Hand-over note, visit to a contract testing laboratory group

They need a benchtop centrifuge with interchangeable rotors. Technicians spin microtubes all day, then change to plates, and today each change costs them a tool and several minutes. We expect to sell 3,000 a year. It is a mid-to-upper price product: buyers compare prices, but they pay for safety and quick handling.

What it must do:
- Spin 24 standard 1.5 or 2 ml microtubes at 21,000 x g or more.
- Take a plate rotor later, on the same drive. That rotor sweeps a radius of 144 mm.
- Change rotors with one hand and no tool, with 30 N of finger force at most. A rotor must not lift off by accident.
- Keep samples within 25 K of room temperature.

Where it stands:
- A bench bay 420 mm wide and 600 mm deep, with a shelf 750 mm above the bench. The lid must open fully there.
- Two people carry it, so 40 kg at most.
- 120 V, 60 Hz, through a standard IEC 60320 C14 inlet. Several units share a circuit, so 350 W at most each.

Safety and handling:
- IEC 61010-2-020 applies. The lid stays locked until the rotor stands, and a burst rotor stays inside.
- In a power cut the lid stays locked, but staff must be able to get their samples out by hand.
- People tug at the locked lid (100 N at its front edge) and push the open lid back (60 N at the same edge).
- Shutting the lid takes 40 N at most.

Cleaning:
- Tubes leak. The chamber must hold 100 ml of spill without wetting the drive, and is wiped with 70% ethanol.
- The microtube rotor and its lid go through the autoclave at 121 °C.

**Design reasoning**

**Speed, radius and energy**

Twenty-four tubes at 45 degrees, with their mouths on a 57 mm radius, stand 14.9 mm apart. That leaves room between 13 mm caps. The tips then lie about 84 mm from the axis. Reaching 21,000 x g there takes 14,950 rpm. I choose 16,000 rpm (1,676 rad/s), which gives 1,676² × 0.084 / 9.81 = 24,000 x g.

The price is energy. I estimate 8 kJ in the loaded 2 kg rotor, and that figure sizes the guard.

**The motor goes under the rotor**

The plate rotor sweeps 144 mm, so the bowl gets a 152 mm inside radius and the guard round it ends at 163 mm. A belt drive would allow a lower machine. But a 120 mm motor beside the 326 mm guard needs 446 mm of width, more than the bay has. In a rear corner it would fit, yet it would add a second spindle and a belt that wears, to save height that the shelf doesn't ask for. The motor therefore stands under the bowl on three rubber mounts and drives directly.

It is a 250 W induction motor. It needs at least 8,000 / 250 = 32 s to reach speed, before air drag.

**Keeping a burst inside**

A separate ring of 4 mm S355 surrounds the bowl. Its band runs from 100 to 253 mm above the bench, pierced only by air slots above 224 mm, and the rotor body lies between 167 and 214 mm. The band holds about 610,000 mm³ of steel. Taking up 8 kJ at 355 MPa means a mean stretch of 8,000,000 / (610,000 × 355) = 3.7%, which this steel can give. Local tearing needs a burst test.

An 8 mm ring would add about 5 kg and bring the 35 kg rating to the 40 kg limit. Below the band the ring stands on four legs, so that air and the power board pass between them. It is screwed to the 5 mm base and to the deck. A 3 mm S355 liner inside the plastic lid closes the top.

**A rotor that locks itself on**

A hand nut on the shaft needs no tool, but it takes several turns at each change and can be forgotten. I use two spring-loaded pawls in the drive head instead.

- The rotor's sleeve folds the pawls in as it comes down. They then swing out over a 15 degree ramp. They swing at about 55 degrees to the radius, and so meet a slope of only tan 15° × cos 55° = 0.15. A pull on the rotor can't fold them while friction on their two faces is above half of that, 0.08.
- A cone stops the sleeve, and a land only 1 mm high centres it, so that a tilted rotor doesn't wedge.
- Two 4 mm pins carry the torque. The hub has ten holes with 8 mm funnels at 7.1 mm spacing. The funnels overlap and leave no flat for a pin to stand on. One pin stands 3 mm higher and alone decides which way the spindle turns into line.
- A button in the rotor's knob drives a cone between the pawls and folds them in over an 8 mm stroke.

**The microtube rotor**

The body is turned from 7075 aluminium. Its rim runs at 0.089 × 1,676 = 149 m/s, where a free ring would carry 2,800 × 149² = 62 MPa. I estimate up to 135 MPa at the bore, still to be tested.

The body is shrunk by 0.1 mm on a stainless sleeve, so the hub's screws sit in steel and the body needs no screw holes. In the autoclave aluminium outgrows the sleeve by 68 × 100 × 6 × 10⁻⁶ = 0.04 mm, so the joint stays tight.

A clear PSU lid seals on two silicone O-rings. A knob on an M16 × 2 thread presses it in, 6.75 turns in all.

**Air and spills**

Refrigeration would have to run on the 40 W left between the 310 W rating and the limit. The rotor moves air anyway, so it is the fan. Air rises past the motor through a rubber boot, leaves by 32 holes in the bowl wall, and runs round to ten slots in the ring and out at the left. Holes and slots are staggered, so no straight path leads out.

I estimate 13 l/s. If all 310 W went into that air, it would warm by 310 / (0.013 × 1.2 × 1,000) = 20 K.

The stainless bowl's floor rises 5 mm round the boot and holds nearly 120 ml below the joint.

**Lid, strut and lock**

The lid hinges at the back and opens to 85 degrees. A gas strut lifts it. If the strut's full length were the stop, a 60 N push on the open lid would pull it with 60 × 414 / 32 = 780 N, and if it tore, the lid could drop on someone's hands. So heels on the hinges' frame leaves stop the lid, 3 mm before the strut's end.

With the strut's own push the heels hold 60 × 414 + 150 × 32 = 29,600 N mm. They meet the lid's leaves 8 mm from the pin, with 29,600 / 8 / 2 = 1,850 N at each hinge. The frame leaf's neck, 19 mm wide and 6 mm thick, bends under 14,800 / (19 × 6² / 6) = 130 MPa, and cast 304 yields at about 205 MPa. A 3 mm leaf would see 520 MPa. Steel stays lead the hinge forces into the guard ring and not into the 1.5 mm shell.

At the front a sprung bolt enters a cast striker by 6.5 mm. A solenoid that had to hold the bolt shut would free it in a power cut. Here the spring locks and the solenoid only unlocks: 25 N against at most 8.3 N of spring. A cord draws the bolt by hand. It is knotted to a small plate in the left wall, which a screw holds: fingers could pull out a snap-in plug while the rotor turns. The screw's 3 mm hex key comes in the box. Two switches in series sense striker and bolt, and two speed sensors watch the motor's shaft.

**Making 3,000 a year**

- Base, shell, panels, liner and brackets are laser-cut, and most are bent, which needs bend reliefs but no costly tools. The ring is cut flat, rolled and welded.
- The bowl is deep-drawn with a 35 mm corner and pierced afterwards.
- Lid cover, fascia, air guide and rotor lid are injection-moulded, with even walls and draft. Gasket and boot are moulded in EPDM.
- Hinge leaves and striker are investment-cast. Pawls are metal injection moulded, then hardened and ground.
- Drive head, sleeve, hub, knob and rotor body are turned, with their seats cut in one chucking.

Motor, strut, solenoid, switches, inlet with filter, breaker, display, mounts and feet are bought.

**Order of assembly**

1. Motor, power board and brake resistor go on the base, then the drive head with its pawls.
2. The ring is screwed down. Bowl and boot go in.
3. The shell, with gasket and air duct, is lowered over them. The feet and deck screws hold it.
4. The lock enters through the open front. The fascia slides up into keyholes and is screwed from below, so it comes off for service.
5. The lid is shimmed at its hinges and joined to the strut, which is pressed in by 3 mm for it, against 150 N. The rear panel closes the machine.

**Check against the brief**

- 24 tubes: met. 21,000 x g: about 24,000 at the tip at 16,000 rpm; whether the motor holds that speed against air drag is to be tested.
- Plate rotor: its radius is met, 8 mm clear of the bowl's straight wall. The controller reckons a rotor's inertia from its run-up and limits its speed so that it holds no more than the guard's 8 kJ; how closely it does so is to be tested.
- One-hand change, 30 N: to be tested; I estimate a 24 N peak. No accidental lift-off: to be tested, above all with greasy pawls. Grease weakens their self-locking, so the head must be kept clean. Greased steel has a friction of about 0.1, little more than the 0.08 they need. So the ramp must become flatter: 10 degrees would need only tan 10° × cos 55° / 2 = 0.05.
- Samples within 25 K: to be tested.
- Bay: met, 370 mm wide, and with the lid open 528 mm deep and 672 mm high.
- 40 kg: rated at 35 kg, to be confirmed on the scales.
- 120 V and C14 inlet: met. 350 W: rated at 310 W, but with 250 W at the shaft that takes an efficiency of 250 / 310 = 81%, which isn't shown. Losses and air drag are to be tested, and the controller must cap the motor's power if they are too high.
- IEC 61010-2-020, with burst and lock: to be tested.
- Power cut: the spring keeps the bolt shut; the pull on the cord is to be tested. The cord also works while the rotor still coasts, so users must first look through the lid's port. This risk remains: the cord's plate has no warning yet and needs one, and the buyer must say whether that is enough. The cord's plate opens only with a hex key. A smooth round button would look the same turning or still, so the rotor's button has a 4 mm mark, drilled 5 mm off its centre after anodising, that shows bright through the port.
- 100 N on the locked lid: to be tested. The bolt bears about 12 MPa.
- 60 N on the open lid: to be tested. The doubtful point is how evenly the two hinges share it. If one heel meets first, its leaf sees up to 260 MPa and bends until the other heel bears too. So the leaves' necks must grow to 8 mm, for 29,600 / (19 × 8² / 6) = 146 MPa; that isn't in the model yet.
- Shutting force 40 N: to be tested; I estimate 25 N.
- 100 ml spill: met in the bowl, nearly 120 ml on a level bench. With the rotor off, liquid can still reach the motor through the 10 mm gap between drive head and boot, which needs a drip cover.
- Ethanol and autoclave: materials chosen for it; repeated cycles are to be tested. Bleach would attack the aluminium.
- Price level: not costed.

One trade-off stays open. The rotor lid's O-rings and thread must be kept greased. I estimate 1.2 N m to close it greased, and several times that dry. The laboratories must still be asked whether they accept this; if not, it needs O-rings and a thread that run dry.

design.py (build123d, millimetres) builds the pieces and their assembly, and ends with product, the parts list, where each made piece names the folder of its shop programs. Its other words: bodies: what moves as one, the first standing still; joins: how the copies of a body hold; joints: a tree, each at 0 in the pose drawn; stops: copies that meet at the end of a range; loops: pins that close a linkage; followers: pushed along until they touch; springs: their two ends; cables: drawn only; order: each copy with the way it comes from, and how far; show: about six seconds of the product at work; bends: pressed aside as the other moves; yearly: how many are made in a year; spec: the ratings, loads, sizes and flows of such a product; harnesses: wires and cables with their ends, holds and runs, cut to length; tolerances: datums, sizes and fits that matter, by piece. Part 1 of 3:

FILE: design.py
from functools import cache
from math import atan2, cos, degrees, dist, radians, sin, tan

from build123d import *

# The spin axis is z, and the back faces -y. The user's left is +x.

SIDES = (-1, 1)
CLEAR = {3: 3.4, 4: 4.5, 5: 5.5, 6: 6.6}
CLINCH = {4: (5.4, 7.9, 2), 5: (6.4, 8.7, 2), 6: (8.7, 11, 4)}  # shank, body, height
PILOT = 3.3  # for 4.2 tapping screws


def slope(angle):
    return tan(radians(angle))


def polar(r, angle):
    return r * cos(radians(angle)), r * sin(radians(angle))


def mirrored(points):
    return [(s * x, y) for x, y in points for s in SIDES]


# Base
FOOT_D, FOOT_H, FOOT_STUD = 30, 17, 21
BASE_T, BASE_W, BASE_REAR, BASE_FRONT = 5, 336, -175, 202
FLOOR = FOOT_H + BASE_T
LIP_W, LIP_L, LIP_ANGLE, LIP_R, NOTCH_W, NOTCH_L = 246, 18, 20, 6, 6, 12
PAD_D, PAD_H = 32, 10
FEET = mirrored([(147.5, -157), (147.5, 182)])
EARTH_STUDS = [(115, -75), (90, -85), (-130, -30), (-126, -135)]  # for motor, mains, bowl and shell

# Shell
SHEET, BEND_R = 1.5, 1.5
BEND = SHEET + BEND_R
HALF_W, REAR, FRONT, DECK = 180, -180, 205, 258
HEM = FLOOR + PAD_H
HEM_W, EAR_W, EAR_L = 13, 42, 31
SEAM_X, SEAM_Z, SEAM_GAP, APRON_Z = 161.5, 244, 1.5, 222
RAKE = 12  # of the joint between lid and fascia
DECK_HOLE_R = 155
SIDE_VENT_L, SIDE_VENT_W, SIDE_VENT_PITCH, SIDE_VENTS = 60, 4, 7, [(82, 237), (146, 237)]
RELEASE_W, RELEASE_Y, RELEASE_Z, RELEASE_EYE, RELEASE_SCREW = 12, 184, 212, 8, 12  # the plate that holds the release cord
FASCIA_STUDS, KEYHOLE_DROP, STUD_SHOULDER = mirrored([(168.5, 55), (168.5, 245)]), 9, 1.9
FASCIA_SCREWS, TAB_W, TAB_L = mirrored([(45, 193)]), 120, 20
SHELL_STUD = (-169.5, 110)  # for its earth wire

# Rear panel
PANEL_W, PANEL_TOP, PANEL_LOW, PANEL_FOOT_W, PANEL_FOOT_L = 351, 236.5, 28, 316, 12.5
PANEL_SCREWS = [(0, 230), *mirrored([(150.5, 230), (168.5, 211), (168.5, 52)])]
STRIP_W, STRIP_H = 7, 8.4  # foam, squeezed by 29% under the panel's foot; drawn at its free height
SCALLOP_W, SCALLOP_Z = 35, 226.5
VENT_L, VENT_W, VENT_PITCH, VENT_COUNT, VENT_AT = 85, 5, 10, 6, (-95, 68.5)
INLET_AT, INLET_CUT, INLET_PITCH, INLET_DEPTH = (90.5, 57), (20, 27.5), 40, 34  # IEC 60320 C14
BREAKER_AT, BREAKER_CUT, BREAKER_DEPTH, ROCKER_SWING = (119.5, 56.5), (21.5, 44), 34, 24
ROCKER_HEEL, ROCKER_PIN_D, BREAKER_POLES = (14.2, -3), 3, (-5.5, 5.5)
TOGGLE_D, TOGGLE_L, TOGGLE_GUIDE, TOGGLE_SPRING = 4, 12, 20, (3.8, 0.4, 12)  # each pole's plunger; its spring's diameter, wire and fitted length
BLADE_L, BLADE_W, BLADE_T, BLADE_DEPTH, BLADE_TILT = 22, 6, 0.8, 22, 15  # each pole's contact blade
CRADLE_R, CRADLE_EDGE, CONTACT_SPAN, WELL_FLOOR = 1.5, (1.2, -1.2), (8.5, 10.5), -5  # from the blade's pivot
HOOD_X, HOOD_W, HOOD_Z, HOOD_L, HOOD_ANGLE = 105, 58, 88.5, 15.5, 18
RIVETS = [(HOOD_X + s * 38.5, z) for s in SIDES for z in (53, 77.5)]
OUTSIDE = REAR - SHEET

# Lid
LID_W, LID_REAR, LID_LOW, LID_TOP, CROWN, GROOVE_X = 370, -192, 256, 305, 3, 152.5
WALL, DRAFT, LID_OPEN = 3, 1.5, 85
LID_FRONT, TONGUE_W, TONGUE_Y, TONGUE_LOW = 201, 297, 238, 294
LINER_Z, LINER_T, LINER_REAR = 267, 3, -186
COVER_SCREWS = mirrored([(155, 115), (70, 182), (160, -75), (60, -170)])
GUIDE_R, GUIDE_T, GUIDE_DEPTH, GUIDE_RING = 168, 2.5, 11.5, (98, 108, 130, 140)
GUIDE_SCREWS = [polar(119, a) for a in range(45, 360, 90)]
BUMPER_Y, BUMPER_H = 178, 8
BUMPERS = mirrored([(125, BUMPER_Y)])
PORT_D, PORT_T, SIGHT_D = 26, 3, 18
HINGE_X, HINGE_Z, HINGE_W, KNUCKLE_W, WINDOW_W = 120.5, 250.5, 38, 19, 45
KNUCKLE_R, KNUCKLE_BORE, HINGE_OUT, LEAF_PITCH, LEAF_SCREW_Z = 4.6, 5.1, 2.6, 18.5, 234.5
FRAME_LEAF_T, LID_LEAF_T, LEAF_SCREW_Y, LEAF_HEEL = 6, 5, 18, 8.8
STAY_T, STAY_H, STAY_Z, STAY_KNEE_X = 5, 60, 214, 97
SHIM_T, SHIM_H, SHIMS = 0.5, 26, 3  # one to five fill the gap between leaf and stay
HINGE_Y = REAR + SHEET - HINGE_OUT
LID_SINK = round(degrees((LINER_Z - BUMPER_H - DECK) / (BUMPER_Y - HINGE_Y)), 2)  # past the bolt, so that it shoots freely
STRUT_X, STRUT_TOP_Y, STRUT_LOW_Y, EYE_T, BRACKET_H, BRACKET_T = 157, -121, -60, 6, 21, 5
BRACKET_HOLES = mirrored([(7, -15)])
STRUT_LOW, STRUT_TOP = (STRUT_LOW_Y, FLOOR + BRACKET_H), (STRUT_TOP_Y, LINER_Z - BRACKET_H)
STRUT_L, STRUT_TUBE_L, PISTON = dist(STRUT_LOW, STRUT_TOP), 125, (22.7, 27.7)
STRUT_SPARE = 3  # left when the hinges' heels stop the lid

# Lid lock
LOCK_Y, LOCK_Z, LOCK_T, LOCK_NEAR, LOCK_FAR, LOCK_BACK, LOCK_LOW = 184, 236, 3, 3, 52, 21, -32
LOCK_SCREWS = mirrored([(40, 0)])
BOLT_T, BOLT_H, BOLT_NOSE, BOLT_HEEL, BOLT_PIN, BOLT_THROW, BOLT_BEVEL, CAM_RISE = 4, 16, -5, 24, 19.5, 8, 28, 2.2
STRIKER_T, STRIKER_W, STRIKER_BAR, STRIKER_FOOT, STRIKER_HOLES = 3, 24, 8, (34, 4), mirrored([(11, 0)])
PLUNGER_D, POLE_ANGLE, NOSE_D, NOSE_L, SOLENOID_D, SOLENOID_L = 16, 40, 20, 8, 38, 64
SWITCH_T, SWITCH_H, SWITCH_PITCH, SWITCH_DROP, SWITCH_PRESSED = 6.4, 11, 9.5, 10.8, 2.3
SWITCH_TRAVEL = [-1.6, 2.1]  # from its pressed place; the contact opens at 0.9
CORD_EYE_Z, CORD_Z, CORD_GUIDE_D = -12, -27, 3  # the release cord pulls close to the bolt's axis, and is led under the solenoid
DRIVER_D = 6  # a screwdriver's way to the screws of the bolt's switch
LID_SWITCH_Z, BOLT_SWITCH_Z = -BOLT_H / 2 - STRIKER_BAR, -BOLT_H / 2 - CAM_RISE

# Fascia and console
CHIN, NOSE, CONSOLE_TILT, CHEEK_TOP, BROW = (261, 21), (291, 200), 28, 304, 288
RECESS_W, RECESS_D, CONSOLE_UP, CONSOLE_W, CONSOLE_H = 300, 4, 60, 296, 76
FASCIA_SEAM = [(-190, 174), (-170, 174), (-150, 158), (150, 158), (170, 174), (190, 174)]
CONSOLE = Plane((0, *NOSE), x_dir=(-1, 0, 0), z_dir=(0, *polar(1, CONSOLE_TILT))).offset(-RECESS_D)
CONSOLE = Plane(CONSOLE.origin + CONSOLE.y_dir * CONSOLE_UP, CONSOLE.x_dir, CONSOLE.z_dir)
LCD_AT, LCD_SIZE, LCD_VIEW, PANE_T = (-8, 6), (160, 32), (152, 26), 1
FOIL_T, DOME_H, STANDOFF_L, KEY_H, BOARD_T = 0.3, 0.7, 8, 8.5, 1.6
KEYS = [(113, -20, 15, 15), (132, -20, 15, 15), (113, 2, 11, 11), (132, 2, 11, 11), (84, 8, 11, 11), (84, -20, 11, 11),
        *[(u + s * 7, -20, 11, 11) for u in (-48, 7, 48) for s in SIDES], *[(-118, 13 - 11 * k, 24, 8) for k in range(4)]]
CONTROL_SIZE, CONTROL_POSTS = (276, 56), [(-98, 21), (-98, -22), (-20, -22), (70, -22), (98, 21), (122.5, -9)]

# Chamber
BOWL_R, BOWL_T, BOWL_FLOOR, BOWL_RIM, BOWL_CORNER, BOWL_FLANGE_R, BOWL_HOLE_R = 152, 1, 108, 253, 35, 162.5, 80
BOWL_STEP, BOWL_STEP_R = 5, (91, 100)  # its floor rises round the hole, so that 120 ml of spill stay off the boot's joint
AIR_HOLES, AIR_HOLE_D = [(start + 4 * k, z) for start in (-18, 62) for k in range(8) for z in (229, 240)], 7.5
RING_SLOTS = [((19 + 3.5 * k, 21 + 3.5 * k), (224, 245)) for k in range(10)]  # angles, heights; behind unpierced wall, so that no straight way leads out
SEAL_Z, SEAL_H, SEAL_T = 150, 10, 8.5  # sponge, squeezed by 29% between bowl and ring; drawn at its free size
DUCT_T, DUCT_Z, DUCT_R, DUCT_REAR, DUCT_ANGLE, DUCT_SLANT = 1, 220, 165.5, 48, 55, 28
RING_R, RING_T, RING_LOW, LEG_W, RING_GAP = 159, 4, 100, 34, 0.4
LEG_ANGLES, TOP_ANGLES = (45, 135, 216, 324), (62, 118, 235, 305)
LUG_T, LUG_W, LUG_L, LUG_SCREW_R, LUG_ROOM, DECK_SCREW_HOLE = 8, 22, 23, 176, 2, 7.5
RUBBER, BOOT_TOP, BOOT_MOUTH_R, BOOT_COLLAR, BOOT_SQUEEZE = 2.5, 146, 35, 6, 0.4

# Drive
MOUNT_D, MOUNT_H, MOUNT_STUD, MOUNTS = 25, 20, 14, [polar(82, a) for a in (90, 210, 330)]
PLATE_R, PLATE_T, PLATE_REAR, SENSOR_AT = 98, 6, -62, (-72, 30)
MOTOR_Z, MOTOR_D, MOTOR_L, MOTOR_SCREWS = FLOOR + MOUNT_H + PLATE_T, 120, 90, [polar(45, a) for a in range(45, 360, 90)]
TIE_MOUNTS = [*[Pos(*at, FLOOR) for at in ((-95, -45), (-95, 60), (-60, 150), (-122, -46))], Pos(98, -64, FLOOR) * Rot(0, 0, 115), Pos(-80, -18, MOTOR_Z),
              Pos(28, LOCK_Y + LOCK_BACK, LOCK_Z - 20) * Rot(-90, 0, 90)]
TAPER_D, TAPER_L, TAPER = 16, 20, 0.1
POWER_AT, POWER_SIZE, SPACER_H = (-19.5, -116), (185, 96), 10
POWER_POSTS = [(u, v) for u in (-87, 87) for v in (-42.5, 42.5)] + [(0, 42.5)]
LINK = ["+12V", "GND", "U", "V", "W", "READY", "ENABLE", "SPIN", "SPEED", "SHAKE", "+5V"]  # between the two boards
RESISTOR_AT, RESISTOR_L, RESISTOR_FOOT, RESISTOR_HOLES = (125, 20), 88, 2.5, [(-18.5, -35), (18.5, 35)]

# Coupling and rotor, heights from the underside of the drive head
HEAD_Z, HEAD_R, SKIRT_R, CONE_LOW, CONE_TOP, LEDGE = 150, 18, 25, 4, 26, 36
FIT, SHRINK_FIT, SHRINK_BAND, SEAT_Z, RAMP = 0.025, 0.1, [-0.01, 0.01], 26, 15
GUIDE_LAND, RELIEVED_R, NECK_Z = (33.5, 34.5), 17.2, 28  # the head guides by one narrow land, so that a tilted rotor can't wedge
PAWL_T, PAWL_R, PAWL_SWING, PAWL_SPARE, TOOTH_BEVEL = 6, 17.6, 18, 5, 1
PIVOT_R, PIVOT_ANGLE, PIN_D, PIN_L, PIN_POINT, PIN_PRESS = 11.5, -10, 4, 30, 30, 0.02
PIN_DEPTHS = (7, 10)  # one pin stands higher, and alone chooses the way that the spindle turns into line
POST_CORNER, POST_SCREW, POST_TOP, CAP_T = (4.6, -8.5), (-8.4, -11.4), LEDGE + PAWL_T + 0.1, 3
POCKET_D, POCKET_Y, POCKET_X = 4.5, -12, (-4, 8.6)  # the spring's bore, from its floor to the pawl
SLEEVE_LOW, WEB_LOW, WEB_TOP, BORE_R, SEAT_R, FLANGE_R = 6, 26, 34, 23, 34, 38
HUB_SCREWS, HUB_TAP = [polar(30, a) for a in range(45, 360, 90)], 8
HUB_CEILING, HUB_SHOULDER, HUB_TOP, DRIVE_HOLES, DRIVE_HOLE_D, FUNNEL_D = 47.5, 56.5, 73.5, 10, 4.3, 8
THREAD_D, THREAD_PITCH = 16, 2
PLACES, TUBE_ANGLE, TUBE_HOLE_D, TUBE_HOLE_L, MOUTH, LEAD_IN = 24, 45, 11, 36.5, (57, 50), 0.5  # tube 1.5 and tube 2 holes, for microtubes
RIM_R, RIM_TOP, DISH_FLOOR, TUBE_LAND = 71, 64, 41, 5
ORING, ORING_DEPTH, ORING_ROOM, ORINGS = 2.5, 1.6, 2, [(82, 37.8), (130, 60)]  # bore and height of the inner and the outer one; 50 Shore A, greased like the knob's thread
KNOB_LOW, KNOB_NECK_R, KNOB_FLANGE, KNOB_FLOOR, SPRING_SEAT, KNOB_TOP = 60, 14, 74, HUB_TOP, 77, 102
CLIP_Z, CLIP_T, CLIP_R = 64, 1.5, 13.3  # DIN 471, 28 mm: it stays on to 21,000 rpm
BUTTON_D, BUTTON_H, BUTTON_Z, STROKE = 18, 12, 95, 8
ROD_D, ROD_TIP, ROD_CONE, STEM_D, STEM_THREAD = 9, 42.3, 35, 5, 7

# wire, outside diameter, active coils, free length, fitted length
SPRINGS = {"Pawl spring": (0.4, 4.2, 10, 16.5, POCKET_X[1] - POCKET_X[0]),
           "Button spring": (0.9, 12, 4, 23, BUTTON_Z - SPRING_SEAT),
           "Bolt spring": (1, 18.8, 4, 31, LOCK_FAR - NOSE_L - BOLT_HEEL)}


def outline(points):
    """A face through corners (u, v) or (u, v, radius)."""
    with BuildSketch() as s:
        with BuildLine():
            Polyline(*[p[:2] for p in points], close=True)
        make_face()
        for u, v, r in (p for p in points if len(p) == 3):
            fillet(s.vertices().sort_by_distance((u, v, 0))[0], r)
    return s.sketch


def both_sides(points):
    return outline([*points, *[(-p[0], *p[1:]) for p in reversed(points)]])


def strip(points, t=SHEET, r=BEND_R):
    """The section of bent sheet along its middle line."""
    with BuildSketch() as s:
        with BuildLine():
            FilletPolyline(*points, radius=r + t / 2)
        trace(line_width=t)
    return s.sketch


def prism(face, plane, start, end):
    with BuildPart() as p:
        with BuildSketch(plane.offset(start)):
            add(face)
        extrude(amount=end - start, dir=plane.z_dir)
    return p.part


def turned(profile):
    with BuildPart() as p:
        with BuildSketch(Plane.XZ):
            add(outline(profile))
        revolve(axis=Axis.Z)
    return p.part


def block(x, y, z):
    return Solid.make_box(x[1] - x[0], y[1] - y[0], z[1] - z[0], Plane((x[0], y[0], z[0])))


def drilled(d, depth):
    """The room that a twist drill leaves, down from z = 0."""
    return turned([(0, 0), (d / 2, 0), (d / 2, -depth), (0, -depth - d / 2 / slope(59))])


def facing(point, way):
    return Location(Plane(point, z_dir=way))


UP = (Align.CENTER, Align.CENTER, Align.MIN)
DOWN = (Align.CENTER, Align.CENTER, Align.MAX)
BACK = Plane.XZ  # seen from behind; its offsets run toward -y


# Housing

def make_base():
    ear, lip, root = BASE_W / 2, LIP_W / 2, BASE_REAR + NOTCH_L
    tip = polar(LIP_L, 180 + LIP_ANGLE)
    with BuildPart() as p:
        with BuildSketch():
            add(both_sides([(lip, root, 2.9), (lip + NOTCH_W, root, 2.9), (lip + NOTCH_W, BASE_REAR + 6), (lip + NOTCH_W + 6, BASE_REAR), (ear - 4, BASE_REAR),
                            (ear, BASE_REAR + 4), (ear, BASE_FRONT - 4), (ear - 4, BASE_FRONT)][::-1] + [(lip, root - 5)]))
        extrude(amount=BASE_T)
        add(prism(strip([(root - 5, BASE_T / 2), (BASE_REAR, BASE_T / 2), (BASE_REAR + tip[0], BASE_T / 2 + tip[1])], BASE_T, LIP_R), Plane.YZ, -lip, lip))
        chamfer([e for e in p.edges() if e.center().Y < BASE_REAR + tip[0] + 0.5 and abs(e.length - BASE_T) < 0.01], 5)
        with Locations(*FEET, *MOUNTS, *[polar(LUG_SCREW_R, a) for a in LEG_ANGLES]):
            Hole(CLEAR[6] / 2)
        with Locations(*EARTH_STUDS):
            Hole(2)
        for d, places in BASE_TAPS.items():
            with Locations(*places):
                Hole(d / 2)
    return p.part


BRACKET_X = STRUT_X + EYE_T / 2 + 0.2
BRACKET_SCREWS = [(BRACKET_X + v, STRUT_LOW_Y + u) for u, v in BRACKET_HOLES]
BASE_TAPS = {5: BRACKET_SCREWS + FASCIA_SCREWS,
             3: [(POWER_AT[0] + u, POWER_AT[1] + v) for u, v in POWER_POSTS] + [(RESISTOR_AT[0] + u, RESISTOR_AT[1] + v) for u, v in RESISTOR_HOLES]}


def make_pad():
    with BuildPart() as p:
        Cylinder(PAD_D / 2, PAD_H, align=UP)
        Hole(4)
    return p.part


def make_shell():
    mid, top, low = HALF_W - SHEET / 2, DECK - SHEET / 2, HEM + SHEET / 2
    y0, y1, flat = REAR + BEND, FRONT - BEND, HALF_W - BEND
    rake = polar(60, 90 - RAKE)
    knee = y1 + (BEND_R + SHEET / 2) * slope((90 - RAKE) / 2)
    with BuildPart() as p:
        add(prism(strip([(EAR_W - HALF_W, low), (-mid, low), (-mid, top), (mid, top), (mid, low), (HALF_W - EAR_W, low)]), BACK, -y1, -y0))
        add(block((HEM_W - HALF_W, HALF_W - HEM_W), (y0 + EAR_L, y1 - EAR_L), (HEM - 1, HEM + BEND)), mode=Mode.SUBTRACT)
        # the deck's apron at the back and its upstand at the front
        apron = both_sides([(flat - 2.5, DECK), (flat - 2.5, DECK - BEND - 0.5), (SEAM_X - SEAM_GAP / 2, SEAM_Z + 0.5), (SEAM_X - SEAM_GAP / 2, APRON_Z, 2)])
        add(prism(strip([(y0 + 1, top), (REAR + SHEET / 2, top), (REAR + SHEET / 2, APRON_Z)]), Plane.YZ, -flat, flat) & prism(apron, BACK, -y0 - 1, -REAR))
        upstand = prism(strip([(y1 - 1, top), (knee, top), (knee + rake[0], top + rake[1])]), Plane.YZ, 1.5 - flat, flat - 1.5)
        crest = both_sides([(flat - 1.5, -10), (flat - 1.5, CHEEK_TOP - DECK - 1, 3), (RECESS_W / 2 + 1, CHEEK_TOP - DECK - 1, 3), (RECESS_W / 2 + 1, BROW - DECK, 2)])
        add(upstand & prism(crest, Plane((0, knee, top), x_dir=(1, 0, 0), z_dir=(0, -rake[1], rake[0])), -10, 10))
        # the flanges of the sides
        for s in SIDES:
            rear = outline([(s * x, z) for x, z in ((HALF_W, HEM + BEND + 1), (HALF_W, DECK - BEND - 1.5), (flat - 1, DECK - BEND - 1.5),
                                                    (SEAM_X + SEAM_GAP / 2, SEAM_Z - 0.5), (SEAM_X + SEAM_GAP / 2, HEM + BEND + 1))])
            add(prism(strip([(s * mid, y0 + 1), (s * mid, REAR + SHEET / 2), (s * SEAM_X, REAR + SHEET / 2)]), Plane.XY, HEM, DECK) & prism(rear, BACK, -y0 - 1, -REAR))
            add(prism(strip([(s * mid, y1 - 1), (s * mid, FRONT - SHEET / 2), (s * SEAM_X, FRONT - SHEET / 2)]), Plane.XY, HEM + BEND + 1, DECK - BEND - 1.5))
            add(block((s * HINGE_X - WINDOW_W / 2, s * HINGE_X + WINDOW_W / 2), (REAR, REAR + 10), (SEAM_Z, DECK)), mode=Mode.SUBTRACT)
        with BuildSketch(Plane.XY.offset(DECK)):
            Circle(DECK_HOLE_R)
            with Locations((0, LOCK_Y - 0.5)):
                RectangleRounded(8, STRIKER_W + 5, 2)
            with Locations((STRUT_X + 1, STRUT_TOP_Y - 13)):
                RectangleRounded(20, 64, 6)
            with Locations(*[polar(LUG_SCREW_R, a) for a in TOP_ANGLES]):
                Circle(DECK_SCREW_HOLE / 2)
            with Locations(*[(x, LOCK_Y + y) for x, y in LOCK_SCREWS]):
                Circle(CLEAR[5] / 2)
        extrude(amount=-SHEET, mode=Mode.SUBTRACT)
        with BuildSketch(BACK.offset(-REAR)):
            with Locations(*PANEL_SCREWS):
                Circle(CLINCH[4][0] / 2)
            with Locations(*[(x, LEAF_SCREW_Z) for x in LEAF_SCREW_XS]):  # wide, for setting the lid
                Circle(CLEAR[6] / 2)
            with Locations(SHELL_STUD):
                Circle(2)
        extrude(amount=-SHEET, mode=Mode.SUBTRACT)
        with BuildSketch(BACK.offset(-FRONT)):  # keyholes for the fascia's studs
            with Locations(*[(x, z - KEYHOLE_DROP / 2 + 0.5) for x, z in FASCIA_STUDS]):
                SlotCenterToCenter(KEYHOLE_DROP + 1, 5.5, rotation=90)
            with Locations(*[(x, z - KEYHOLE_DROP) for x, z in FASCIA_STUDS]):
                Circle(4.4)
        extrude(amount=SHEET, mode=Mode.SUBTRACT)
        with BuildSketch(Plane.YZ.offset(HALF_W)):
            with Locations(*SIDE_VENTS), GridLocations(0, SIDE_VENT_PITCH, 1, 4):
                SlotOverall(SIDE_VENT_L, SIDE_VENT_W)
            with Locations((RELEASE_Y, RELEASE_Z - SHEET / 2)):
                RectangleRounded(RELEASE_W + 1, 4, 1)
            with Locations((RELEASE_Y, RELEASE_Z - RELEASE_SCREW)):
                Circle(CLINCH[5][0] / 2)
        extrude(amount=-SHEET, mode=Mode.SUBTRACT)
        with BuildSketch(Plane.XY.offset(HEM)):
            with Locations(*FEET):
                Circle(CLINCH[6][0] / 2)
        extrude(amount=SHEET, mode=Mode.SUBTRACT)
    return p.part


LEAF_SCREW_XS = [s * HINGE_X + k * LEAF_PITCH / 2 for s in SIDES for k in SIDES]


def mains_cutouts(catches=0):
    with BuildSketch() as s:
        with Locations(INLET_AT):
            RectangleRounded(*INLET_CUT, 2)
            with GridLocations(0, INLET_PITCH, 1, 2):
                Circle(CLEAR[3] / 2)
        with Locations(BREAKER_AT):
            Rectangle(BREAKER_CUT[0], BREAKER_CUT[1] + 2 * catches)
        with Locations(*RIVETS):
            Circle(1.55)
    return s.sketch


def make_rear_panel():
    half, foot, y = PANEL_W / 2, PANEL_FOOT_W / 2, REAR - SHEET / 2
    a, b = HINGE_X + SCALLOP_W / 2, HINGE_X - SCALLOP_W / 2
    with BuildPart() as p:
        with BuildSketch(BACK.offset(-REAR)):
            add(both_sides([(foot, HEM + 0.5), (half - 4, HEM + 0.5), (half, HEM + 4), (half, PANEL_TOP, 5), (a + 1, PANEL_TOP, 4), (a - 1, SCALLOP_Z, 4),
                            (b + 1, SCALLOP_Z, 4), (b - 1, PANEL_TOP, 4)]))
        extrude(amount=SHEET, dir=(0, -1, 0))
        add(prism(strip([(y, HEM + 0.5), (y, PANEL_LOW + SHEET / 2), (OUTSIDE + PANEL_FOOT_L, PANEL_LOW + SHEET / 2)]), Plane.YZ, -foot, foot))
        with Locations(*[(x, OUTSIDE + 8, PANEL_LOW) for x, _ in FEET[:2]]):  # room for the pads
            Box(PAD_D + 4, PANEL_FOOT_L, SHEET, align=(Align.CENTER, Align.MIN, Align.MIN), mode=Mode.SUBTRACT)
        with BuildSketch(BACK.offset(-REAR)):
            add(mains_cutouts(1))
            with Locations(*PANEL_SCREWS):
                Circle(CLEAR[4] / 2)
            with Locations(VENT_AT), GridLocations(0, VENT_PITCH, 1, VENT_COUNT):
                SlotOverall(VENT_L, VENT_W)
            with Locations((HOOD_X, HOOD_Z - 1.2)):
                Rectangle(HOOD_W + 2, 4)
        extrude(amount=SHEET, mode=Mode.SUBTRACT)
    return p.part


def make_inlet_plate():
    y, tip = REAR + SHEET / 2, polar(HOOD_L, 180 + HOOD_ANGLE)
    with BuildPart() as p:
        add(prism(strip([(y, HOOD_Z - 8), (y, HOOD_Z), (y + tip[0], HOOD_Z + tip[1])]), Plane.YZ, HOOD_X - HOOD_W / 2, HOOD_X + HOOD_W / 2))
        fillet([e for e in p.edges() if e.center().Y < y + tip[0] + 0.1 and abs(e.length - SHEET) < 0.01], 2)
        with BuildSketch(BACK.offset(-REAR)):
            with Locations((HOOD_X, BREAKER_AT[1] + 1)):
                RectangleRounded(90, 52, 3)
        extrude(amount=-SHEET)
        add(prism(mains_cutouts(), BACK, -REAR - SHEET, -REAR), mode=Mode.SUBTRACT)
    return p.part


def make_release_plate():
    """The release cord is knotted to its tongue, and only a hex key frees it from the shell."""
    with BuildPart() as p:
        add(prism(strip([(-RELEASE_EYE - 3, 0), (SHEET / 2, 0), (SHEET / 2, -RELEASE_SCREW - 6)]), BACK, -RELEASE_W / 2, RELEASE_W / 2))
        fillet(p.edges().filter_by(Axis.X).group_by(Axis.Z)[0], 3)
        with Locations((-RELEASE_EYE, 0)):
            Hole(1.2)
        with Locations(facing((SHEET, 0, -RELEASE_SCREW), (1, 0, 0))):
            Hole(CLEAR[5] / 2)
    return p.part


def fascia_body(inset=0):
    """The fascia filled solid, or the room inside it."""
    lean, rise, rear = slope(CONSOLE_TILT), slope(DRAFT), FRONT - 10
    side = outline([(rear, CHIN[1] - (CHIN[0] - rear) * rise), (*CHIN, 6), (*NOSE, 40),
                    (NOSE[0] - (CHEEK_TOP - NOSE[1]) * lean, CHEEK_TOP, 25), (rear, CHEEK_TOP + 40 * rise)])
    sill = CONSOLE.from_local_coords((0, -CONSOLE_H / 2 - 1))
    recess = outline([(rear - 9, BROW + 55 * rise), (sill.Y - (BROW - sill.Z) * lean, BROW, 4), (sill.Y, sill.Z), (sill.Y + 30, sill.Z - 30 * slope(10)), (sill.Y + 30, 330), (rear - 9, 330)])
    half, notch = HALF_W - inset, RECESS_W / 2 + inset
    with BuildPart() as p:
        add(prism(offset(side, -inset) if inset else side, Plane.YZ, -HALF_W, HALF_W))
        add(prism(both_sides([(half, FRONT), (half - 100 * rise, FRONT + 100)]), Plane.XY, 0, 330), mode=Mode.INTERSECT)
        fillet([e for e in p.edges() if abs(e.center().X) > half - 4 and e.center().Y > FRONT + 1], max(4 - inset, 1))
        add(prism(offset(recess, inset) if inset else recess, Plane.YZ, -HALF_W, HALF_W)
            & prism(both_sides([(notch, FRONT), (notch + 100 * rise, FRONT + 100)]), Plane.XY, 0, 330), mode=Mode.SUBTRACT)
    return p.part


@cache
def fascia_skin():
    ends = [outline([(x, z + w) for x, z in FASCIA_SEAM] + [(x, z - w) for x, z in FASCIA_SEAM[::-1]]) for w in (0.3, 1.1)]
    seam = loft([BACK.offset(-y) * face for y, face in zip((FRONT, NOSE[0]), ends)], ruled=True, mode=Mode.PRIVATE)
    with BuildPart() as p:
        add(fascia_body())
        add(seam - fascia_body(0.8), mode=Mode.SUBTRACT)
    return p.part


TAB_UNDER = FOOT_H - WALL + 0.1


def fascia_tab():
    """It reaches under the base, where two screws hold the fascia up in its keyholes."""
    rise, rear, low = TAB_L * slope(0.6), FRONT - TAB_L, FOOT_H - WALL
    with BuildPart() as p:
        add(prism(outline([(rear, low + rise), (FRONT, low), (FRONT + WALL, low + 0.05), (FRONT + WALL, CHIN[1]), (FRONT, CHIN[1]), (FRONT, FOOT_H + 0.05), (rear, FOOT_H + 0.05 - rise)]), Plane.YZ, -TAB_W, TAB_W))
        add(prism(both_sides([(TAB_W / 2 - 1, rear, 4), (TAB_W / 2, FRONT), (TAB_W / 2 - 0.1, FRONT + WALL)]), Plane.XY, 0, 30), mode=Mode.INTERSECT)
        for x, y in FASCIA_SCREWS:
            add(Pos(x, 0) * prism(both_sides([(3, rear), (2.75, y + 3, 2.5)]), Plane.XY, 0, 30), mode=Mode.SUBTRACT)
    return p.part


def make_fascia():
    low, high = (CONSOLE.from_local_coords((0, s * 31)).Z for s in SIDES)
    web, slit = (prism(both_sides([(a / 2, 0), (b / 2, 80)]), Plane.YZ, *span) for a, b, span in ((1.2, 2.6, (2, 11)), (2.4, 1, (-6, 0))))
    with BuildPart() as p:
        add(fascia_skin())
        add(fascia_body(WALL), mode=Mode.SUBTRACT)
        add(fascia_tab())
        for x, z in FASCIA_STUDS:  # screw channels, tied to the sides and open inward
            at = Location(Plane((x, FRONT, z), x_dir=(x, 0, 0), z_dir=(0, 1, 0)))
            add((at * Solid.make_cone(4.2, 4.9, 80) + at * web) & fascia_body(WALL / 2))
            add((at * Solid.make_cone(PILOT / 2, PILOT / 2 - 0.7, 80) + at * slit) & fascia_body(WALL), mode=Mode.SUBTRACT)
        with BuildSketch(BACK.offset(-FRONT - 20)):  # the opening behind the console plate
            with Locations((0, (low + high) / 2)):
                RectangleRounded(CONTROL_SIZE[0] + 8, high - low + 2, 3)
        extrude(amount=-60, taper=1, mode=Mode.SUBTRACT)
        add(prism(outline([(FRONT, DECK), (FRONT + 60 * slope(RAKE), DECK + 60), (FRONT, DECK + 60)]), Plane.YZ, -LID_W / 2, LID_W / 2), mode=Mode.SUBTRACT)
    return p.part


def make_console_plate():
    with BuildPart() as p:
        with BuildSketch():
            RectangleRounded(CONSOLE_W, CONSOLE_H, 2)
            with Locations(LCD_AT):
                Rectangle(LCD_SIZE[0] + 1, LCD_SIZE[1] + 1, mode=Mode.SUBTRACT)
            with Locations(*[k[:2] for k in KEYS]):
                Circle(4.5, mode=Mode.SUBTRACT)
            with Locations(*CONTROL_POSTS):
                Circle(2.1, mode=Mode.SUBTRACT)
        extrude(amount=SHEET)
    return p.part


def foil_face(lift):
    """All that lies under the foil's lower face (lift 0) or its upper face."""
    with BuildPart() as p:
        add(block((-160, 160), (-50, 50), (-10, lift)))
        with BuildSketch(Plane.XY.offset(lift)):
            for u, v, w, h in KEYS:
                with Locations((u, v)):
                    RectangleRounded(w, h, 2.5)
        extrude(amount=DOME_H, taper=60)
    return p.part


def make_keypad_foil():
    with BuildPart() as p:
        with BuildSketch():
            RectangleRounded(CONSOLE_W, CONSOLE_H, 2)
            with Locations(LCD_AT):
                RectangleRounded(*LCD_VIEW, 1.5, mode=Mode.SUBTRACT)
        extrude(amount=FOIL_T + DOME_H)
        add(foil_face(FOIL_T), mode=Mode.INTERSECT)
        add(foil_face(0), mode=Mode.SUBTRACT)
    return p.part


def make_display_window():
    """Bonded all round under the foil's opening, it keeps the console shut to spills."""
    with BuildPart() as p:
        with BuildSketch():
            RectangleRounded(*LCD_SIZE, 1)
        extrude(amount=PANE_T)
    return p.part


def bare_board(size, posts):
    with BuildPart() as p:
        with BuildSketch():
            Rectangle(*size)
            with Locations(*posts):
                Circle(1.6, mode=Mode.SUBTRACT)
        extrude(amount=BOARD_T)
    return p.part


def make_control_board():
    return bare_board(CONTROL_SIZE, CONTROL_POSTS)


def make_power_board():
    return bare_board(POWER_SIZE, POWER_POSTS)


# Chamber

def make_guard_ring():
    """Its lugs and stays are welded in a jig that sets them from its cut edges; the lugs are drilled afterwards."""
    with BuildPart() as p:
        with BuildSketch(Plane.XZ):
            with Locations((RING_R, 0)):
                Rectangle(RING_T, BOWL_RIM - FLOOR, align=Align.MIN)
        revolve(axis=Axis.Z, revolution_arc=360 - RING_GAP)
        leg = degrees(LEG_W / RING_R)
        edges = [0, *[a + s * leg / 2 for a in LEG_ANGLES for s in SIDES], 360]
        arches = [(span, (FLOOR, RING_LOW)) for span in zip(edges[::2], edges[1::2])]
        for (start, end), (low, high) in arches + RING_SLOTS:
            with BuildSketch(Plane.XZ.rotated((0, 0, start))):
                with Locations((RING_R - 1, low - FLOOR)):
                    Rectangle(RING_T + 2, high - low, align=Align.MIN)
            revolve(axis=Axis.Z, revolution_arc=end - start, mode=Mode.SUBTRACT)
    return p.part


def make_ring_lug():
    with BuildPart() as p:
        with BuildSketch():
            with Locations((RING_R + RING_T + LUG_L - LUG_SCREW_R - 15, 0)):
                RectangleRounded(30, LUG_W, 4)
            with Locations((-LUG_SCREW_R, 0)):
                Circle(RING_R + RING_T, mode=Mode.SUBTRACT)
            Circle(3, mode=Mode.SUBTRACT)
        extrude(amount=LUG_T)
    return p.part


LEAF_BACK = REAR + SHEET + FRAME_LEAF_T
STAY_FACE = LEAF_BACK + SHIMS * SHIM_T
STAY_HOLES = [(x, s * (LEAF_SCREW_Z - STAY_Z)) for x in LEAF_SCREW_XS[2:] for s in SIDES]  # it serves either side, upside down


def make_hinge_stay():
    """It leads the forces of strut and hand from a hinge into the guard ring."""
    knee = Vector(STAY_KNEE_X, STAY_FACE + STAY_T / 2)
    root = knee.normalized() * (RING_R + RING_T)
    with BuildPart() as p:
        add(prism(strip([(LEAF_SCREW_XS[-1] + 6.5, knee.Y), knee, root], STAY_T, STAY_T), Plane.XY, -STAY_H / 2, STAY_H / 2))
        with Locations(*[facing((x, STAY_FACE, z), (0, -1, 0)) for x, z in STAY_HOLES]):
            Hole(2.5, STAY_T)
    return p.part


def make_hinge_shim():
    """It slides up over the hinge's screws."""
    with BuildPart() as p:
        with BuildSketch():
            with Locations((0, 8 - SHIM_H / 2)):
                RectangleRounded(HINGE_W, SHIM_H, 2)
            with Locations(*mirrored([(LEAF_PITCH / 2, 5)])):
                SlotCenterToCenter(10, CLEAR[6], rotation=90, mode=Mode.SUBTRACT)
        extrude(amount=SHIM_T)
    return p.part


def make_air_duct():
    """Under the deck, it leads the bowl's air from the ring's slots to the side vents."""
    t, edge, start = DUCT_T, HALF_W - SHEET - 2 * DUCT_T, polar(DUCT_R, DUCT_ANGLE)
    inner, length = (DUCT_R ** 2 - DUCT_REAR ** 2) ** 0.5, (edge - start[0]) / cos(radians(DUCT_SLANT))
    corner = (edge, start[1] + polar(length, DUCT_SLANT)[1])
    wall = strip([(-1, t / 2), (1.5 * t, t / 2), (1.5 * t, DECK - SHEET - DUCT_Z - 0.7)], t, t) - Rectangle(2, 4, align=(Align.MAX, Align.CENTER))
    with BuildPart() as p:
        with BuildSketch():
            add(outline([(inner, DUCT_REAR), (edge, DUCT_REAR), corner, start]))
            Circle(DUCT_R, mode=Mode.SUBTRACT)
        extrude(amount=t)
        with Locations(Pos(*start) * Rot(0, 0, DUCT_SLANT)):
            add(prism(wall, Plane.YZ, 0, length))
        with Locations(Pos(edge, DUCT_REAR) * Rot(0, 0, 180)):
            add(prism(wall, Plane.YZ, 0, edge - inner))
        add(prism(strip([(edge - 1, t / 2), (edge + 1.5 * t, t / 2), (edge + 1.5 * t, -20)], t, t), BACK, 6 - corner[1], -DUCT_REAR - 3))
    return p.part


def bowl_line(inner, outer):
    """The middle of the bowl's wall: corners (r, z) or (r, z, radius)."""
    half, wall = BOWL_T / 2, BOWL_R + BOWL_T / 2
    rim = BOWL_RIM - BOWL_FLOOR + half
    return [(inner, BOWL_STEP + half), (BOWL_STEP_R[0], BOWL_STEP + half, 8), (BOWL_STEP_R[1], half, 8), (wall, half, BOWL_CORNER + half), (wall, rim, 5 + half), (outer, rim)]


def bowl_section(inner, outer):
    corners = bowl_line(inner, outer)
    with BuildSketch() as s:
        with BuildLine() as line:
            Polyline(*[p[:2] for p in corners])
            for u, v, r in corners[1:-1]:
                fillet(line.vertices().sort_by_distance((u, v, 0))[0], r)
        trace(line_width=BOWL_T)
    return s.sketch


def make_bowl():
    with BuildPart() as p:
        with BuildSketch(Plane.XZ):
            add(bowl_section(BOWL_HOLE_R, BOWL_FLANGE_R))
        revolve(axis=Axis.Z)
        with Locations(*[facing((*polar(BOWL_R, a), z - BOWL_FLOOR), (*polar(1, a), 0)) for a, z in AIR_HOLES]):
            Cylinder(AIR_HOLE_D / 2, 6, mode=Mode.SUBTRACT)
        with Locations(*[Rot(0, 0, a) * Pos(RING_R + RING_T - LUG_ROOM + 5, 0, BOWL_RIM - BOWL_FLOOR) for a in TOP_ANGLES]):  # room for the lugs
            Box(10, LUG_W + 4 * LUG_ROOM, 10, mode=Mode.SUBTRACT)
    return p.part


GASKET_LOW, GASKET_BEAD, GASKET_LIP = BOWL_RIM + BOWL_T - DECK + 0.5, 1.4, LINER_Z - GUIDE_T - DECK + 1.5
GASKET_INSIDE = [(DECK_HOLE_R - RUBBER, RUBBER), (DECK_HOLE_R + 7, GASKET_LIP), (DECK_HOLE_R + 7.5, GASKET_LIP - 1.2)]


def make_rim_gasket():
    """40 Shore A. The lid bends its lip, and its bead holds the bowl down on the ring."""
    r = DECK_HOLE_R
    return turned([*GASKET_INSIDE, (r + 1.5, RUBBER), (r + 11, 2, 1.2), (r + 11, 0), (r, 0), (r, -SHEET), (r + 6, -SHEET), (r + 6, GASKET_LOW),
                   (r + 5.3, GASKET_LOW - GASKET_BEAD), (r + 4.3, GASKET_LOW - GASKET_BEAD), (r + 3.6, GASKET_LOW), (r - RUBBER, GASKET_LOW, 1)])


BOOT_Z = BOWL_FLOOR + BOWL_STEP
BOOT_H = BOOT_TOP - BOOT_Z
BOOT_INSIDE = [(BOOT_MOUTH_R, BOOT_H + BOOT_COLLAR), (BOOT_MOUTH_R + 0.3, BOOT_H - RUBBER), (BOWL_HOLE_R - 6 - RUBBER, BOOT_H - RUBBER, 7.5), (BOWL_HOLE_R - RUBBER, BOWL_T),
               (BOWL_HOLE_R - RUBBER, -RUBBER)]


def make_motor_boot():
    """Its groove grips the bowl's edge, the bead of its lip seals on the floor, and its collar keeps spills from the motor."""
    r, root = BOWL_HOLE_R, BOWL_HOLE_R + BOOT_SQUEEZE
    return turned([*BOOT_INSIDE, (r + 3, -RUBBER), (r + 4, 0), (root, 0), (root, BOWL_T), (r + 6, BOWL_T), (r + 6.6, BOWL_T - BOOT_SQUEEZE), (r + 7.4, BOWL_T - BOOT_SQUEEZE), (r + 8, BOWL_T),
                   (r + 8, BOWL_T + 2), (r, BOWL_T + RUBBER, 2), (r - 6, BOOT_H, 10), (BOOT_MOUTH_R + RUBBER + 0.3, BOOT_H, 2), (BOOT_MOUTH_R + RUBBER, BOOT_H + BOOT_COLLAR)])


# Lid

def cover_body(inset=0):
    """The cover filled solid, or the room inside it."""
    half, top, lean = LID_W / 2 - inset, LID_TOP - inset, (LID_TOP - inset - LID_LOW) * slope(DRAFT)
    with BuildPart() as p:
        with BuildSketch(BACK.offset(-LID_REAR)):
            with BuildLine():
                Polyline((-GROOVE_X, top), (lean - half, top), (-half, LID_LOW), (half, LID_LOW), (half - lean, top), (GROOVE_X, top))
                ThreePointArc((GROOVE_X, top), (0, top + CROWN), (-GROOVE_X, top))
            make_face()
        extrude(amount=TONGUE_Y + 1 - LID_REAR, dir=(0, 1, 0))
        rear, front, far = LID_REAR + inset, TONGUE_Y + 1 - inset, 60 * slope(DRAFT)
        add(prism(outline([(rear, LID_LOW), (front, LID_LOW), (front - far, LID_LOW + 60), (rear + far, LID_LOW + 60)]), Plane.YZ, -LID_W, LID_W), mode=Mode.INTERSECT)
        fillet([e for e in p.edges() if e.center().Z > LID_LOW + 1 and abs(abs(e.center().X) - GROOVE_X) > 1], 1 if inset else 3)
    return p.part


@cache
def cover_skin():
    path = [(GROOVE_X, LID_REAR - slope(DRAFT), LID_LOW - 1), (GROOVE_X, LID_REAR + (LID_TOP - LID_LOW) * slope(DRAFT), LID_TOP), (GROOVE_X, TONGUE_Y - 10, LID_TOP)]
    with BuildPart() as groove:
        with BuildLine() as line:
            FilletPolyline(*path, radius=3)
        with BuildSketch(Plane(line.line @ 0, x_dir=(1, 0, 0), z_dir=line.line % 0)):
            Polygon((-2.8, -0.8), (2.8, -0.8), (0, 0.8), align=None)
        sweep()
        mirror(about=Plane.YZ)
    with BuildPart() as p:
        add(cover_body())
        add(groove.part, mode=Mode.SUBTRACT)
        add(funnel(0), mode=Mode.SUBTRACT)
    return p.part


def funnel(wall):
    low = LINER_Z + LINER_T
    return turned([(0, low), (SIGHT_D / 2 + wall, low), (SIGHT_D / 2 + 5 + wall, LID_TOP + CROWN + 1), (0, LID_TOP + CROWN + 1)])


def make_lid_cover():
    low, rake, stock = LINER_Z + LINER_T, slope(RAKE), cover_body(WALL / 2)
    cheek = [(LID_FRONT + (z - DECK) * rake, z) for z in (LID_LOW - 1, TONGUE_LOW, LID_TOP + 10)]
    with BuildPart() as p:
        add(cover_skin())
        add(cover_body(WALL) - funnel(2.5), mode=Mode.SUBTRACT)
        add(prism(outline([(LID_FRONT - 2.6, DECK + 2), (LID_FRONT - 0.8, DECK + 2), (LID_FRONT - 0.3, LID_TOP + 5), (LID_FRONT - 3.1, LID_TOP + 5)]), Plane.YZ, -LID_W / 2, LID_W / 2) & stock)
        for x, y in COVER_SCREWS:
            add(Pos(x, y, low) * Solid.make_cone(4.2, 4.7, 45) & stock)
            add(Pos(x, y, low) * Solid.make_cone(PILOT / 2, PILOT / 2 - 0.3, LID_TOP - WALL - low), mode=Mode.SUBTRACT)
        # the front: raked cheeks, and a tongue to lift it by
        tongue = both_sides([(TONGUE_W / 2, TONGUE_LOW), (TONGUE_W / 2 + 20 * slope(DRAFT), TONGUE_LOW + 20)])
        add(prism(outline([cheek[0], cheek[2], (TONGUE_Y + 5, cheek[2][1]), (TONGUE_Y + 5, cheek[0][1])]), Plane.YZ, -LID_W, LID_W)
            - prism(tongue, BACK, -TONGUE_Y - 5, 0), mode=Mode.SUBTRACT)
    return p.part


LINER_NUTS = [*[(x, HINGE_Y + LEAF_SCREW_Y) for x in LEAF_SCREW_XS], *[(x, LOCK_Y + y) for x, y in STRIKER_HOLES], *[(BRACKET_X + v, STRUT_TOP_Y + u) for u, v in BRACKET_HOLES]]


def make_lid_liner():
    with BuildPart() as p:
        with BuildSketch():
            add(both_sides([(HALF_W, LINER_REAR, 4), (HALF_W, LID_FRONT - 4, 4)]))
            for d, places in ((SIGHT_D, [(0, 0)]), (4.8, COVER_SCREWS), (CLEAR[3], GUIDE_SCREWS), (CLINCH[5][0], LINER_NUTS)):
                with Locations(*places):
                    Circle(d / 2, mode=Mode.SUBTRACT)
        extrude(amount=LINER_T)
    return p.part


def guide_face(up):
    """The air guide's lower face (up = 0) or its upper one, from the port outward."""
    a, b, c, d = GUIDE_RING
    k, z = 0.45 * up, up - GUIDE_T
    return [(PORT_D / 2 + 2.6 - up, z - PORT_T), (PORT_D / 2 + 2.7 - up, z), (a + k, z, 4), (b + k, z - GUIDE_DEPTH, 5 - up), (c - k, z - GUIDE_DEPTH, 5 - up), (d - k, z, 4), (GUIDE_R, z)]


def make_air_guide():
    with BuildPart() as p:
        add(turned([(SIGHT_D / 2, -PORT_T), (SIGHT_D / 2, -PORT_T - GUIDE_T), *guide_face(0), *guide_face(GUIDE_T)[::-1]]))
        with Locations(*GUIDE_SCREWS):
            Cone(3.3, 3, GUIDE_DEPTH + 1, align=DOWN)
            Cone(1.05, 1.15, GUIDE_DEPTH, align=DOWN, mode=Mode.SUBTRACT)
    return p.part


def make_view_port():
    return turned([(0, 0), (PORT_D / 2, 0), (PORT_D / 2 - 0.05, -PORT_T), (0, -PORT_T)])


def frame_leaf_blank():
    """Its heel meets the rear face of the lid's leaf, and stops the open lid before the strut does."""
    front, r = HINGE_OUT + FRAME_LEAF_T, KNUCKLE_R
    (y, z), (dy, dz) = polar(1, LID_OPEN + 180), polar(LEAF_HEEL, LID_OPEN + 90)  # along that face when the lid is open
    with BuildPart() as p:
        with BuildSketch(Plane.YZ):
            Circle(r)
            add(outline([(0, r), (front, r), (front, LEAF_SCREW_Z - HINGE_Z - 9), (HINGE_OUT, LEAF_SCREW_Z - HINGE_Z - 9), (HINGE_OUT, -r - 0.4, 1),
                         (-7.2, -r - 0.4), (y + dy, z + dz), (y, z)]))
        extrude(amount=HINGE_W / 2, both=True)
        Box(KNUCKLE_W, 20, 12, mode=Mode.SUBTRACT)
    return p.part

def lid_leaf_blank():
    top, tip, r = LINER_Z - HINGE_Z, LEAF_SCREW_Y + 9, KNUCKLE_R
    with BuildPart() as p:
        with BuildSketch(Plane.YZ):
            add(outline([(-1, 7), (r, 7), (r, top - LID_LEAF_T, 2), (tip, top - LID_LEAF_T), (tip, top), (-1, top, 3)]))
        extrude(amount=HINGE_W / 2, both=True)
        with BuildSketch(Plane.YZ):
            Circle(r)
            add(outline([(-1, 0), (r, 0), (r, 7), (-1, 7)]))
        extrude(amount=KNUCKLE_W / 2 - 0.4, both=True)
    return p.part


def make_frame_leaf():
    with BuildPart() as p:
        add(frame_leaf_blank())
        with Locations(Plane.YZ):
            Hole(KNUCKLE_BORE / 2)
        with Locations(*[facing((s * LEAF_PITCH / 2, 0, LEAF_SCREW_Z - HINGE_Z), (0, 1, 0)) for s in SIDES]):
            Hole(CLEAR[6] / 2)
    return p.part


def make_lid_leaf():
    with BuildPart() as p:
        add(lid_leaf_blank())
        with Locations(Plane.YZ):
            Hole(KNUCKLE_BORE / 2)
        with Locations(*[(s * LEAF_PITCH / 2, LEAF_SCREW_Y) for s in SIDES]):
            Hole(CLEAR[5] / 2)
    return p.part


def make_strut_bracket():
    t = BRACKET_T
    with BuildPart() as p:
        add(prism(strip([(-24, t / 2), (t / 2, t / 2), (t / 2, BRACKET_H + 8)], t, t), Plane.YZ, -14, 14))
        chamfer(p.edges().filter_by(Axis.Y).group_by(Axis.Z)[-1], 5)
        with Locations(*BRACKET_HOLES):
            Hole(CLEAR[5] / 2)
        with Locations(facing((0, 0, BRACKET_H), (0, 1, 0))):
            Hole(2.5)
    return p.part


# Lid lock: its origin lies where the bolt's axis crosses the striker

def striker_blank():
    t, top, low = STRIKER_T / 2, LINER_Z - LOCK_Z, -BOLT_H / 2 - STRIKER_BAR
    half, under = STRIKER_FOOT[0] / 2, top - STRIKER_FOOT[1]
    with BuildPart() as p:
        add(prism(both_sides([(t, low, 1), (t, under, 2), (half, under, 1), (half, top)]), BACK, -STRIKER_W / 2, STRIKER_W / 2))
        add(prism(both_sides([(STRIKER_W / 2 - 5, low), (STRIKER_W / 2, low + 5), (STRIKER_W / 2, top)]), Plane.YZ, -half, half), mode=Mode.INTERSECT)
        with BuildSketch(Plane.YZ):
            with Locations((0, 1)):
                RectangleRounded(BOLT_T + 5, BOLT_H + 2.1, 1.5)
        extrude(amount=t, both=True, mode=Mode.SUBTRACT)
    return p.part


def make_striker():
    """Screwed on both sides of its blade, so that no pull on the lid can fold it off the bolt."""
    with BuildPart() as p:
        add(striker_blank())
        with Locations(*STRIKER_HOLES):
            Hole(CLEAR[5] / 2)
    return p.part


SWITCH_HOLES = [(s * SWITCH_PITCH / 2, z - SWITCH_DROP) for z in (LID_SWITCH_Z, BOLT_SWITCH_Z) for s in SIDES]


def make_lock_bracket():
    t, top = LOCK_T, DECK - SHEET - LOCK_Z
    near, far, back = LOCK_NEAR + t / 2, LOCK_FAR - t / 2, LOCK_BACK - t / 2
    with BuildPart() as p:
        add(prism(strip([(near, -14), (near, back), (far, back), (far, -14)], t, t), Plane.XY, LOCK_LOW, top - 2 * t - 1))
        add(prism(strip([(back, 0), (back, top - t / 2), (LOCK_BACK - 10, top - t / 2)], t, t), Plane.YZ, LOCK_NEAR + 2 * t + 2, LOCK_FAR - 2 * t - 2))
        with BuildSketch(Plane.XY.offset(top - t)):
            add(both_sides([(50, -20, 3), (50, LOCK_BACK - 7, 3), (5, LOCK_BACK - 7), (5, -STRIKER_W / 2 - 2, 1)]))
            with Locations(*LOCK_SCREWS):
                Circle(CLINCH[5][0] / 2, mode=Mode.SUBTRACT)
        extrude(amount=t)
        with BuildSketch(Plane.YZ.offset(LOCK_NEAR)):
            with Locations((0, -0.2)):
                Rectangle(BOLT_T + 0.6, BOLT_H + 0.6)
            with Locations(*SWITCH_HOLES):
                Circle(1)
        extrude(amount=t, mode=Mode.SUBTRACT)
        with BuildSketch(Plane.YZ.offset(LOCK_FAR)):
            Circle(NOSE_D / 2 + 0.1)
            with Locations((0, CORD_Z)):
                Circle(CORD_GUIDE_D / 2)
            with Locations(*SWITCH_HOLES[2:]):
                Circle(DRIVER_D / 2)
        extrude(amount=-t, mode=Mode.SUBTRACT)
    return p.part


def make_lock_bolt():
    """Bevelled for the striker, with a lug that stops it, a cam for its switch and a tail for the release cord. Bevel and guide are greased."""
    h, stop, tail = BOLT_H / 2, LOCK_NEAR + LOCK_T, 2 * BOLT_PIN - BOLT_HEEL
    with BuildPart() as p:
        with BuildSketch(BACK):
            add(outline([(BOLT_NOSE, -h), (stop, -h), (stop + 2.9, -h - CAM_RISE), (tail, -h - CAM_RISE, 1), (tail, CORD_EYE_Z - 4, 3), (BOLT_HEEL, CORD_EYE_Z - 4, 3),
                         (BOLT_HEEL, h + 3, 1), (stop, h + 3, 1), (stop, h), (BOLT_NOSE + (BOLT_H - 1.5) * slope(BOLT_BEVEL), h), (BOLT_NOSE, -h + 1.5)]))
            with Locations((BOLT_PIN, 0), (BOLT_PIN, CORD_EYE_Z)):
                Circle(1.55, mode=Mode.SUBTRACT)
        extrude(amount=BOLT_T / 2, both=True)
    return p.part


# Drive and coupling

def make_motor_plate():
    with BuildPart() as p:
        with BuildSketch():
            Circle(PLATE_R)
            with Locations((0, PLATE_REAR)):
                Rectangle(2 * PLATE_R, PLATE_R, align=(Align.CENTER, Align.MAX), mode=Mode.SUBTRACT)
            for d, places in ((50, [(0, 0)]), (CLEAR[6], MOUNTS + MOTOR_SCREWS), (5, [SENSOR_AT])):
                with Locations(*places):
                    Circle(d / 2, mode=Mode.SUBTRACT)
        extrude(amount=PLATE_T)
    return p.part


def cone_r(z):
    return SKIRT_R - (z - CONE_LOW) * (SKIRT_R - HEAD_R) / (CONE_TOP - CONE_LOW)


PIVOTS = [polar(PIVOT_R, PIVOT_ANGLE + a) for a in (0, 180)]
POST_SCREWS = [POST_SCREW, (-POST_SCREW[0], -POST_SCREW[1])]
SPRING_Z = LEDGE + PAWL_T / 2
HEAD_OUT = [(RELIEVED_R, POST_TOP), *[(HEAD_R - FIT, z) for z in GUIDE_LAND[::-1]], (cone_r(NECK_Z), NECK_Z), (SKIRT_R, CONE_LOW), (SKIRT_R, 0)]
HEAD_SOCKET = [(TAPER_D / 2, 0), ((TAPER_D - TAPER * (TAPER_L + 1)) / 2, TAPER_L + 1)]  # taper 1 in 10
HEAD_BORE_D, JACK_D, POST_TAP = 10.5, 8, 8
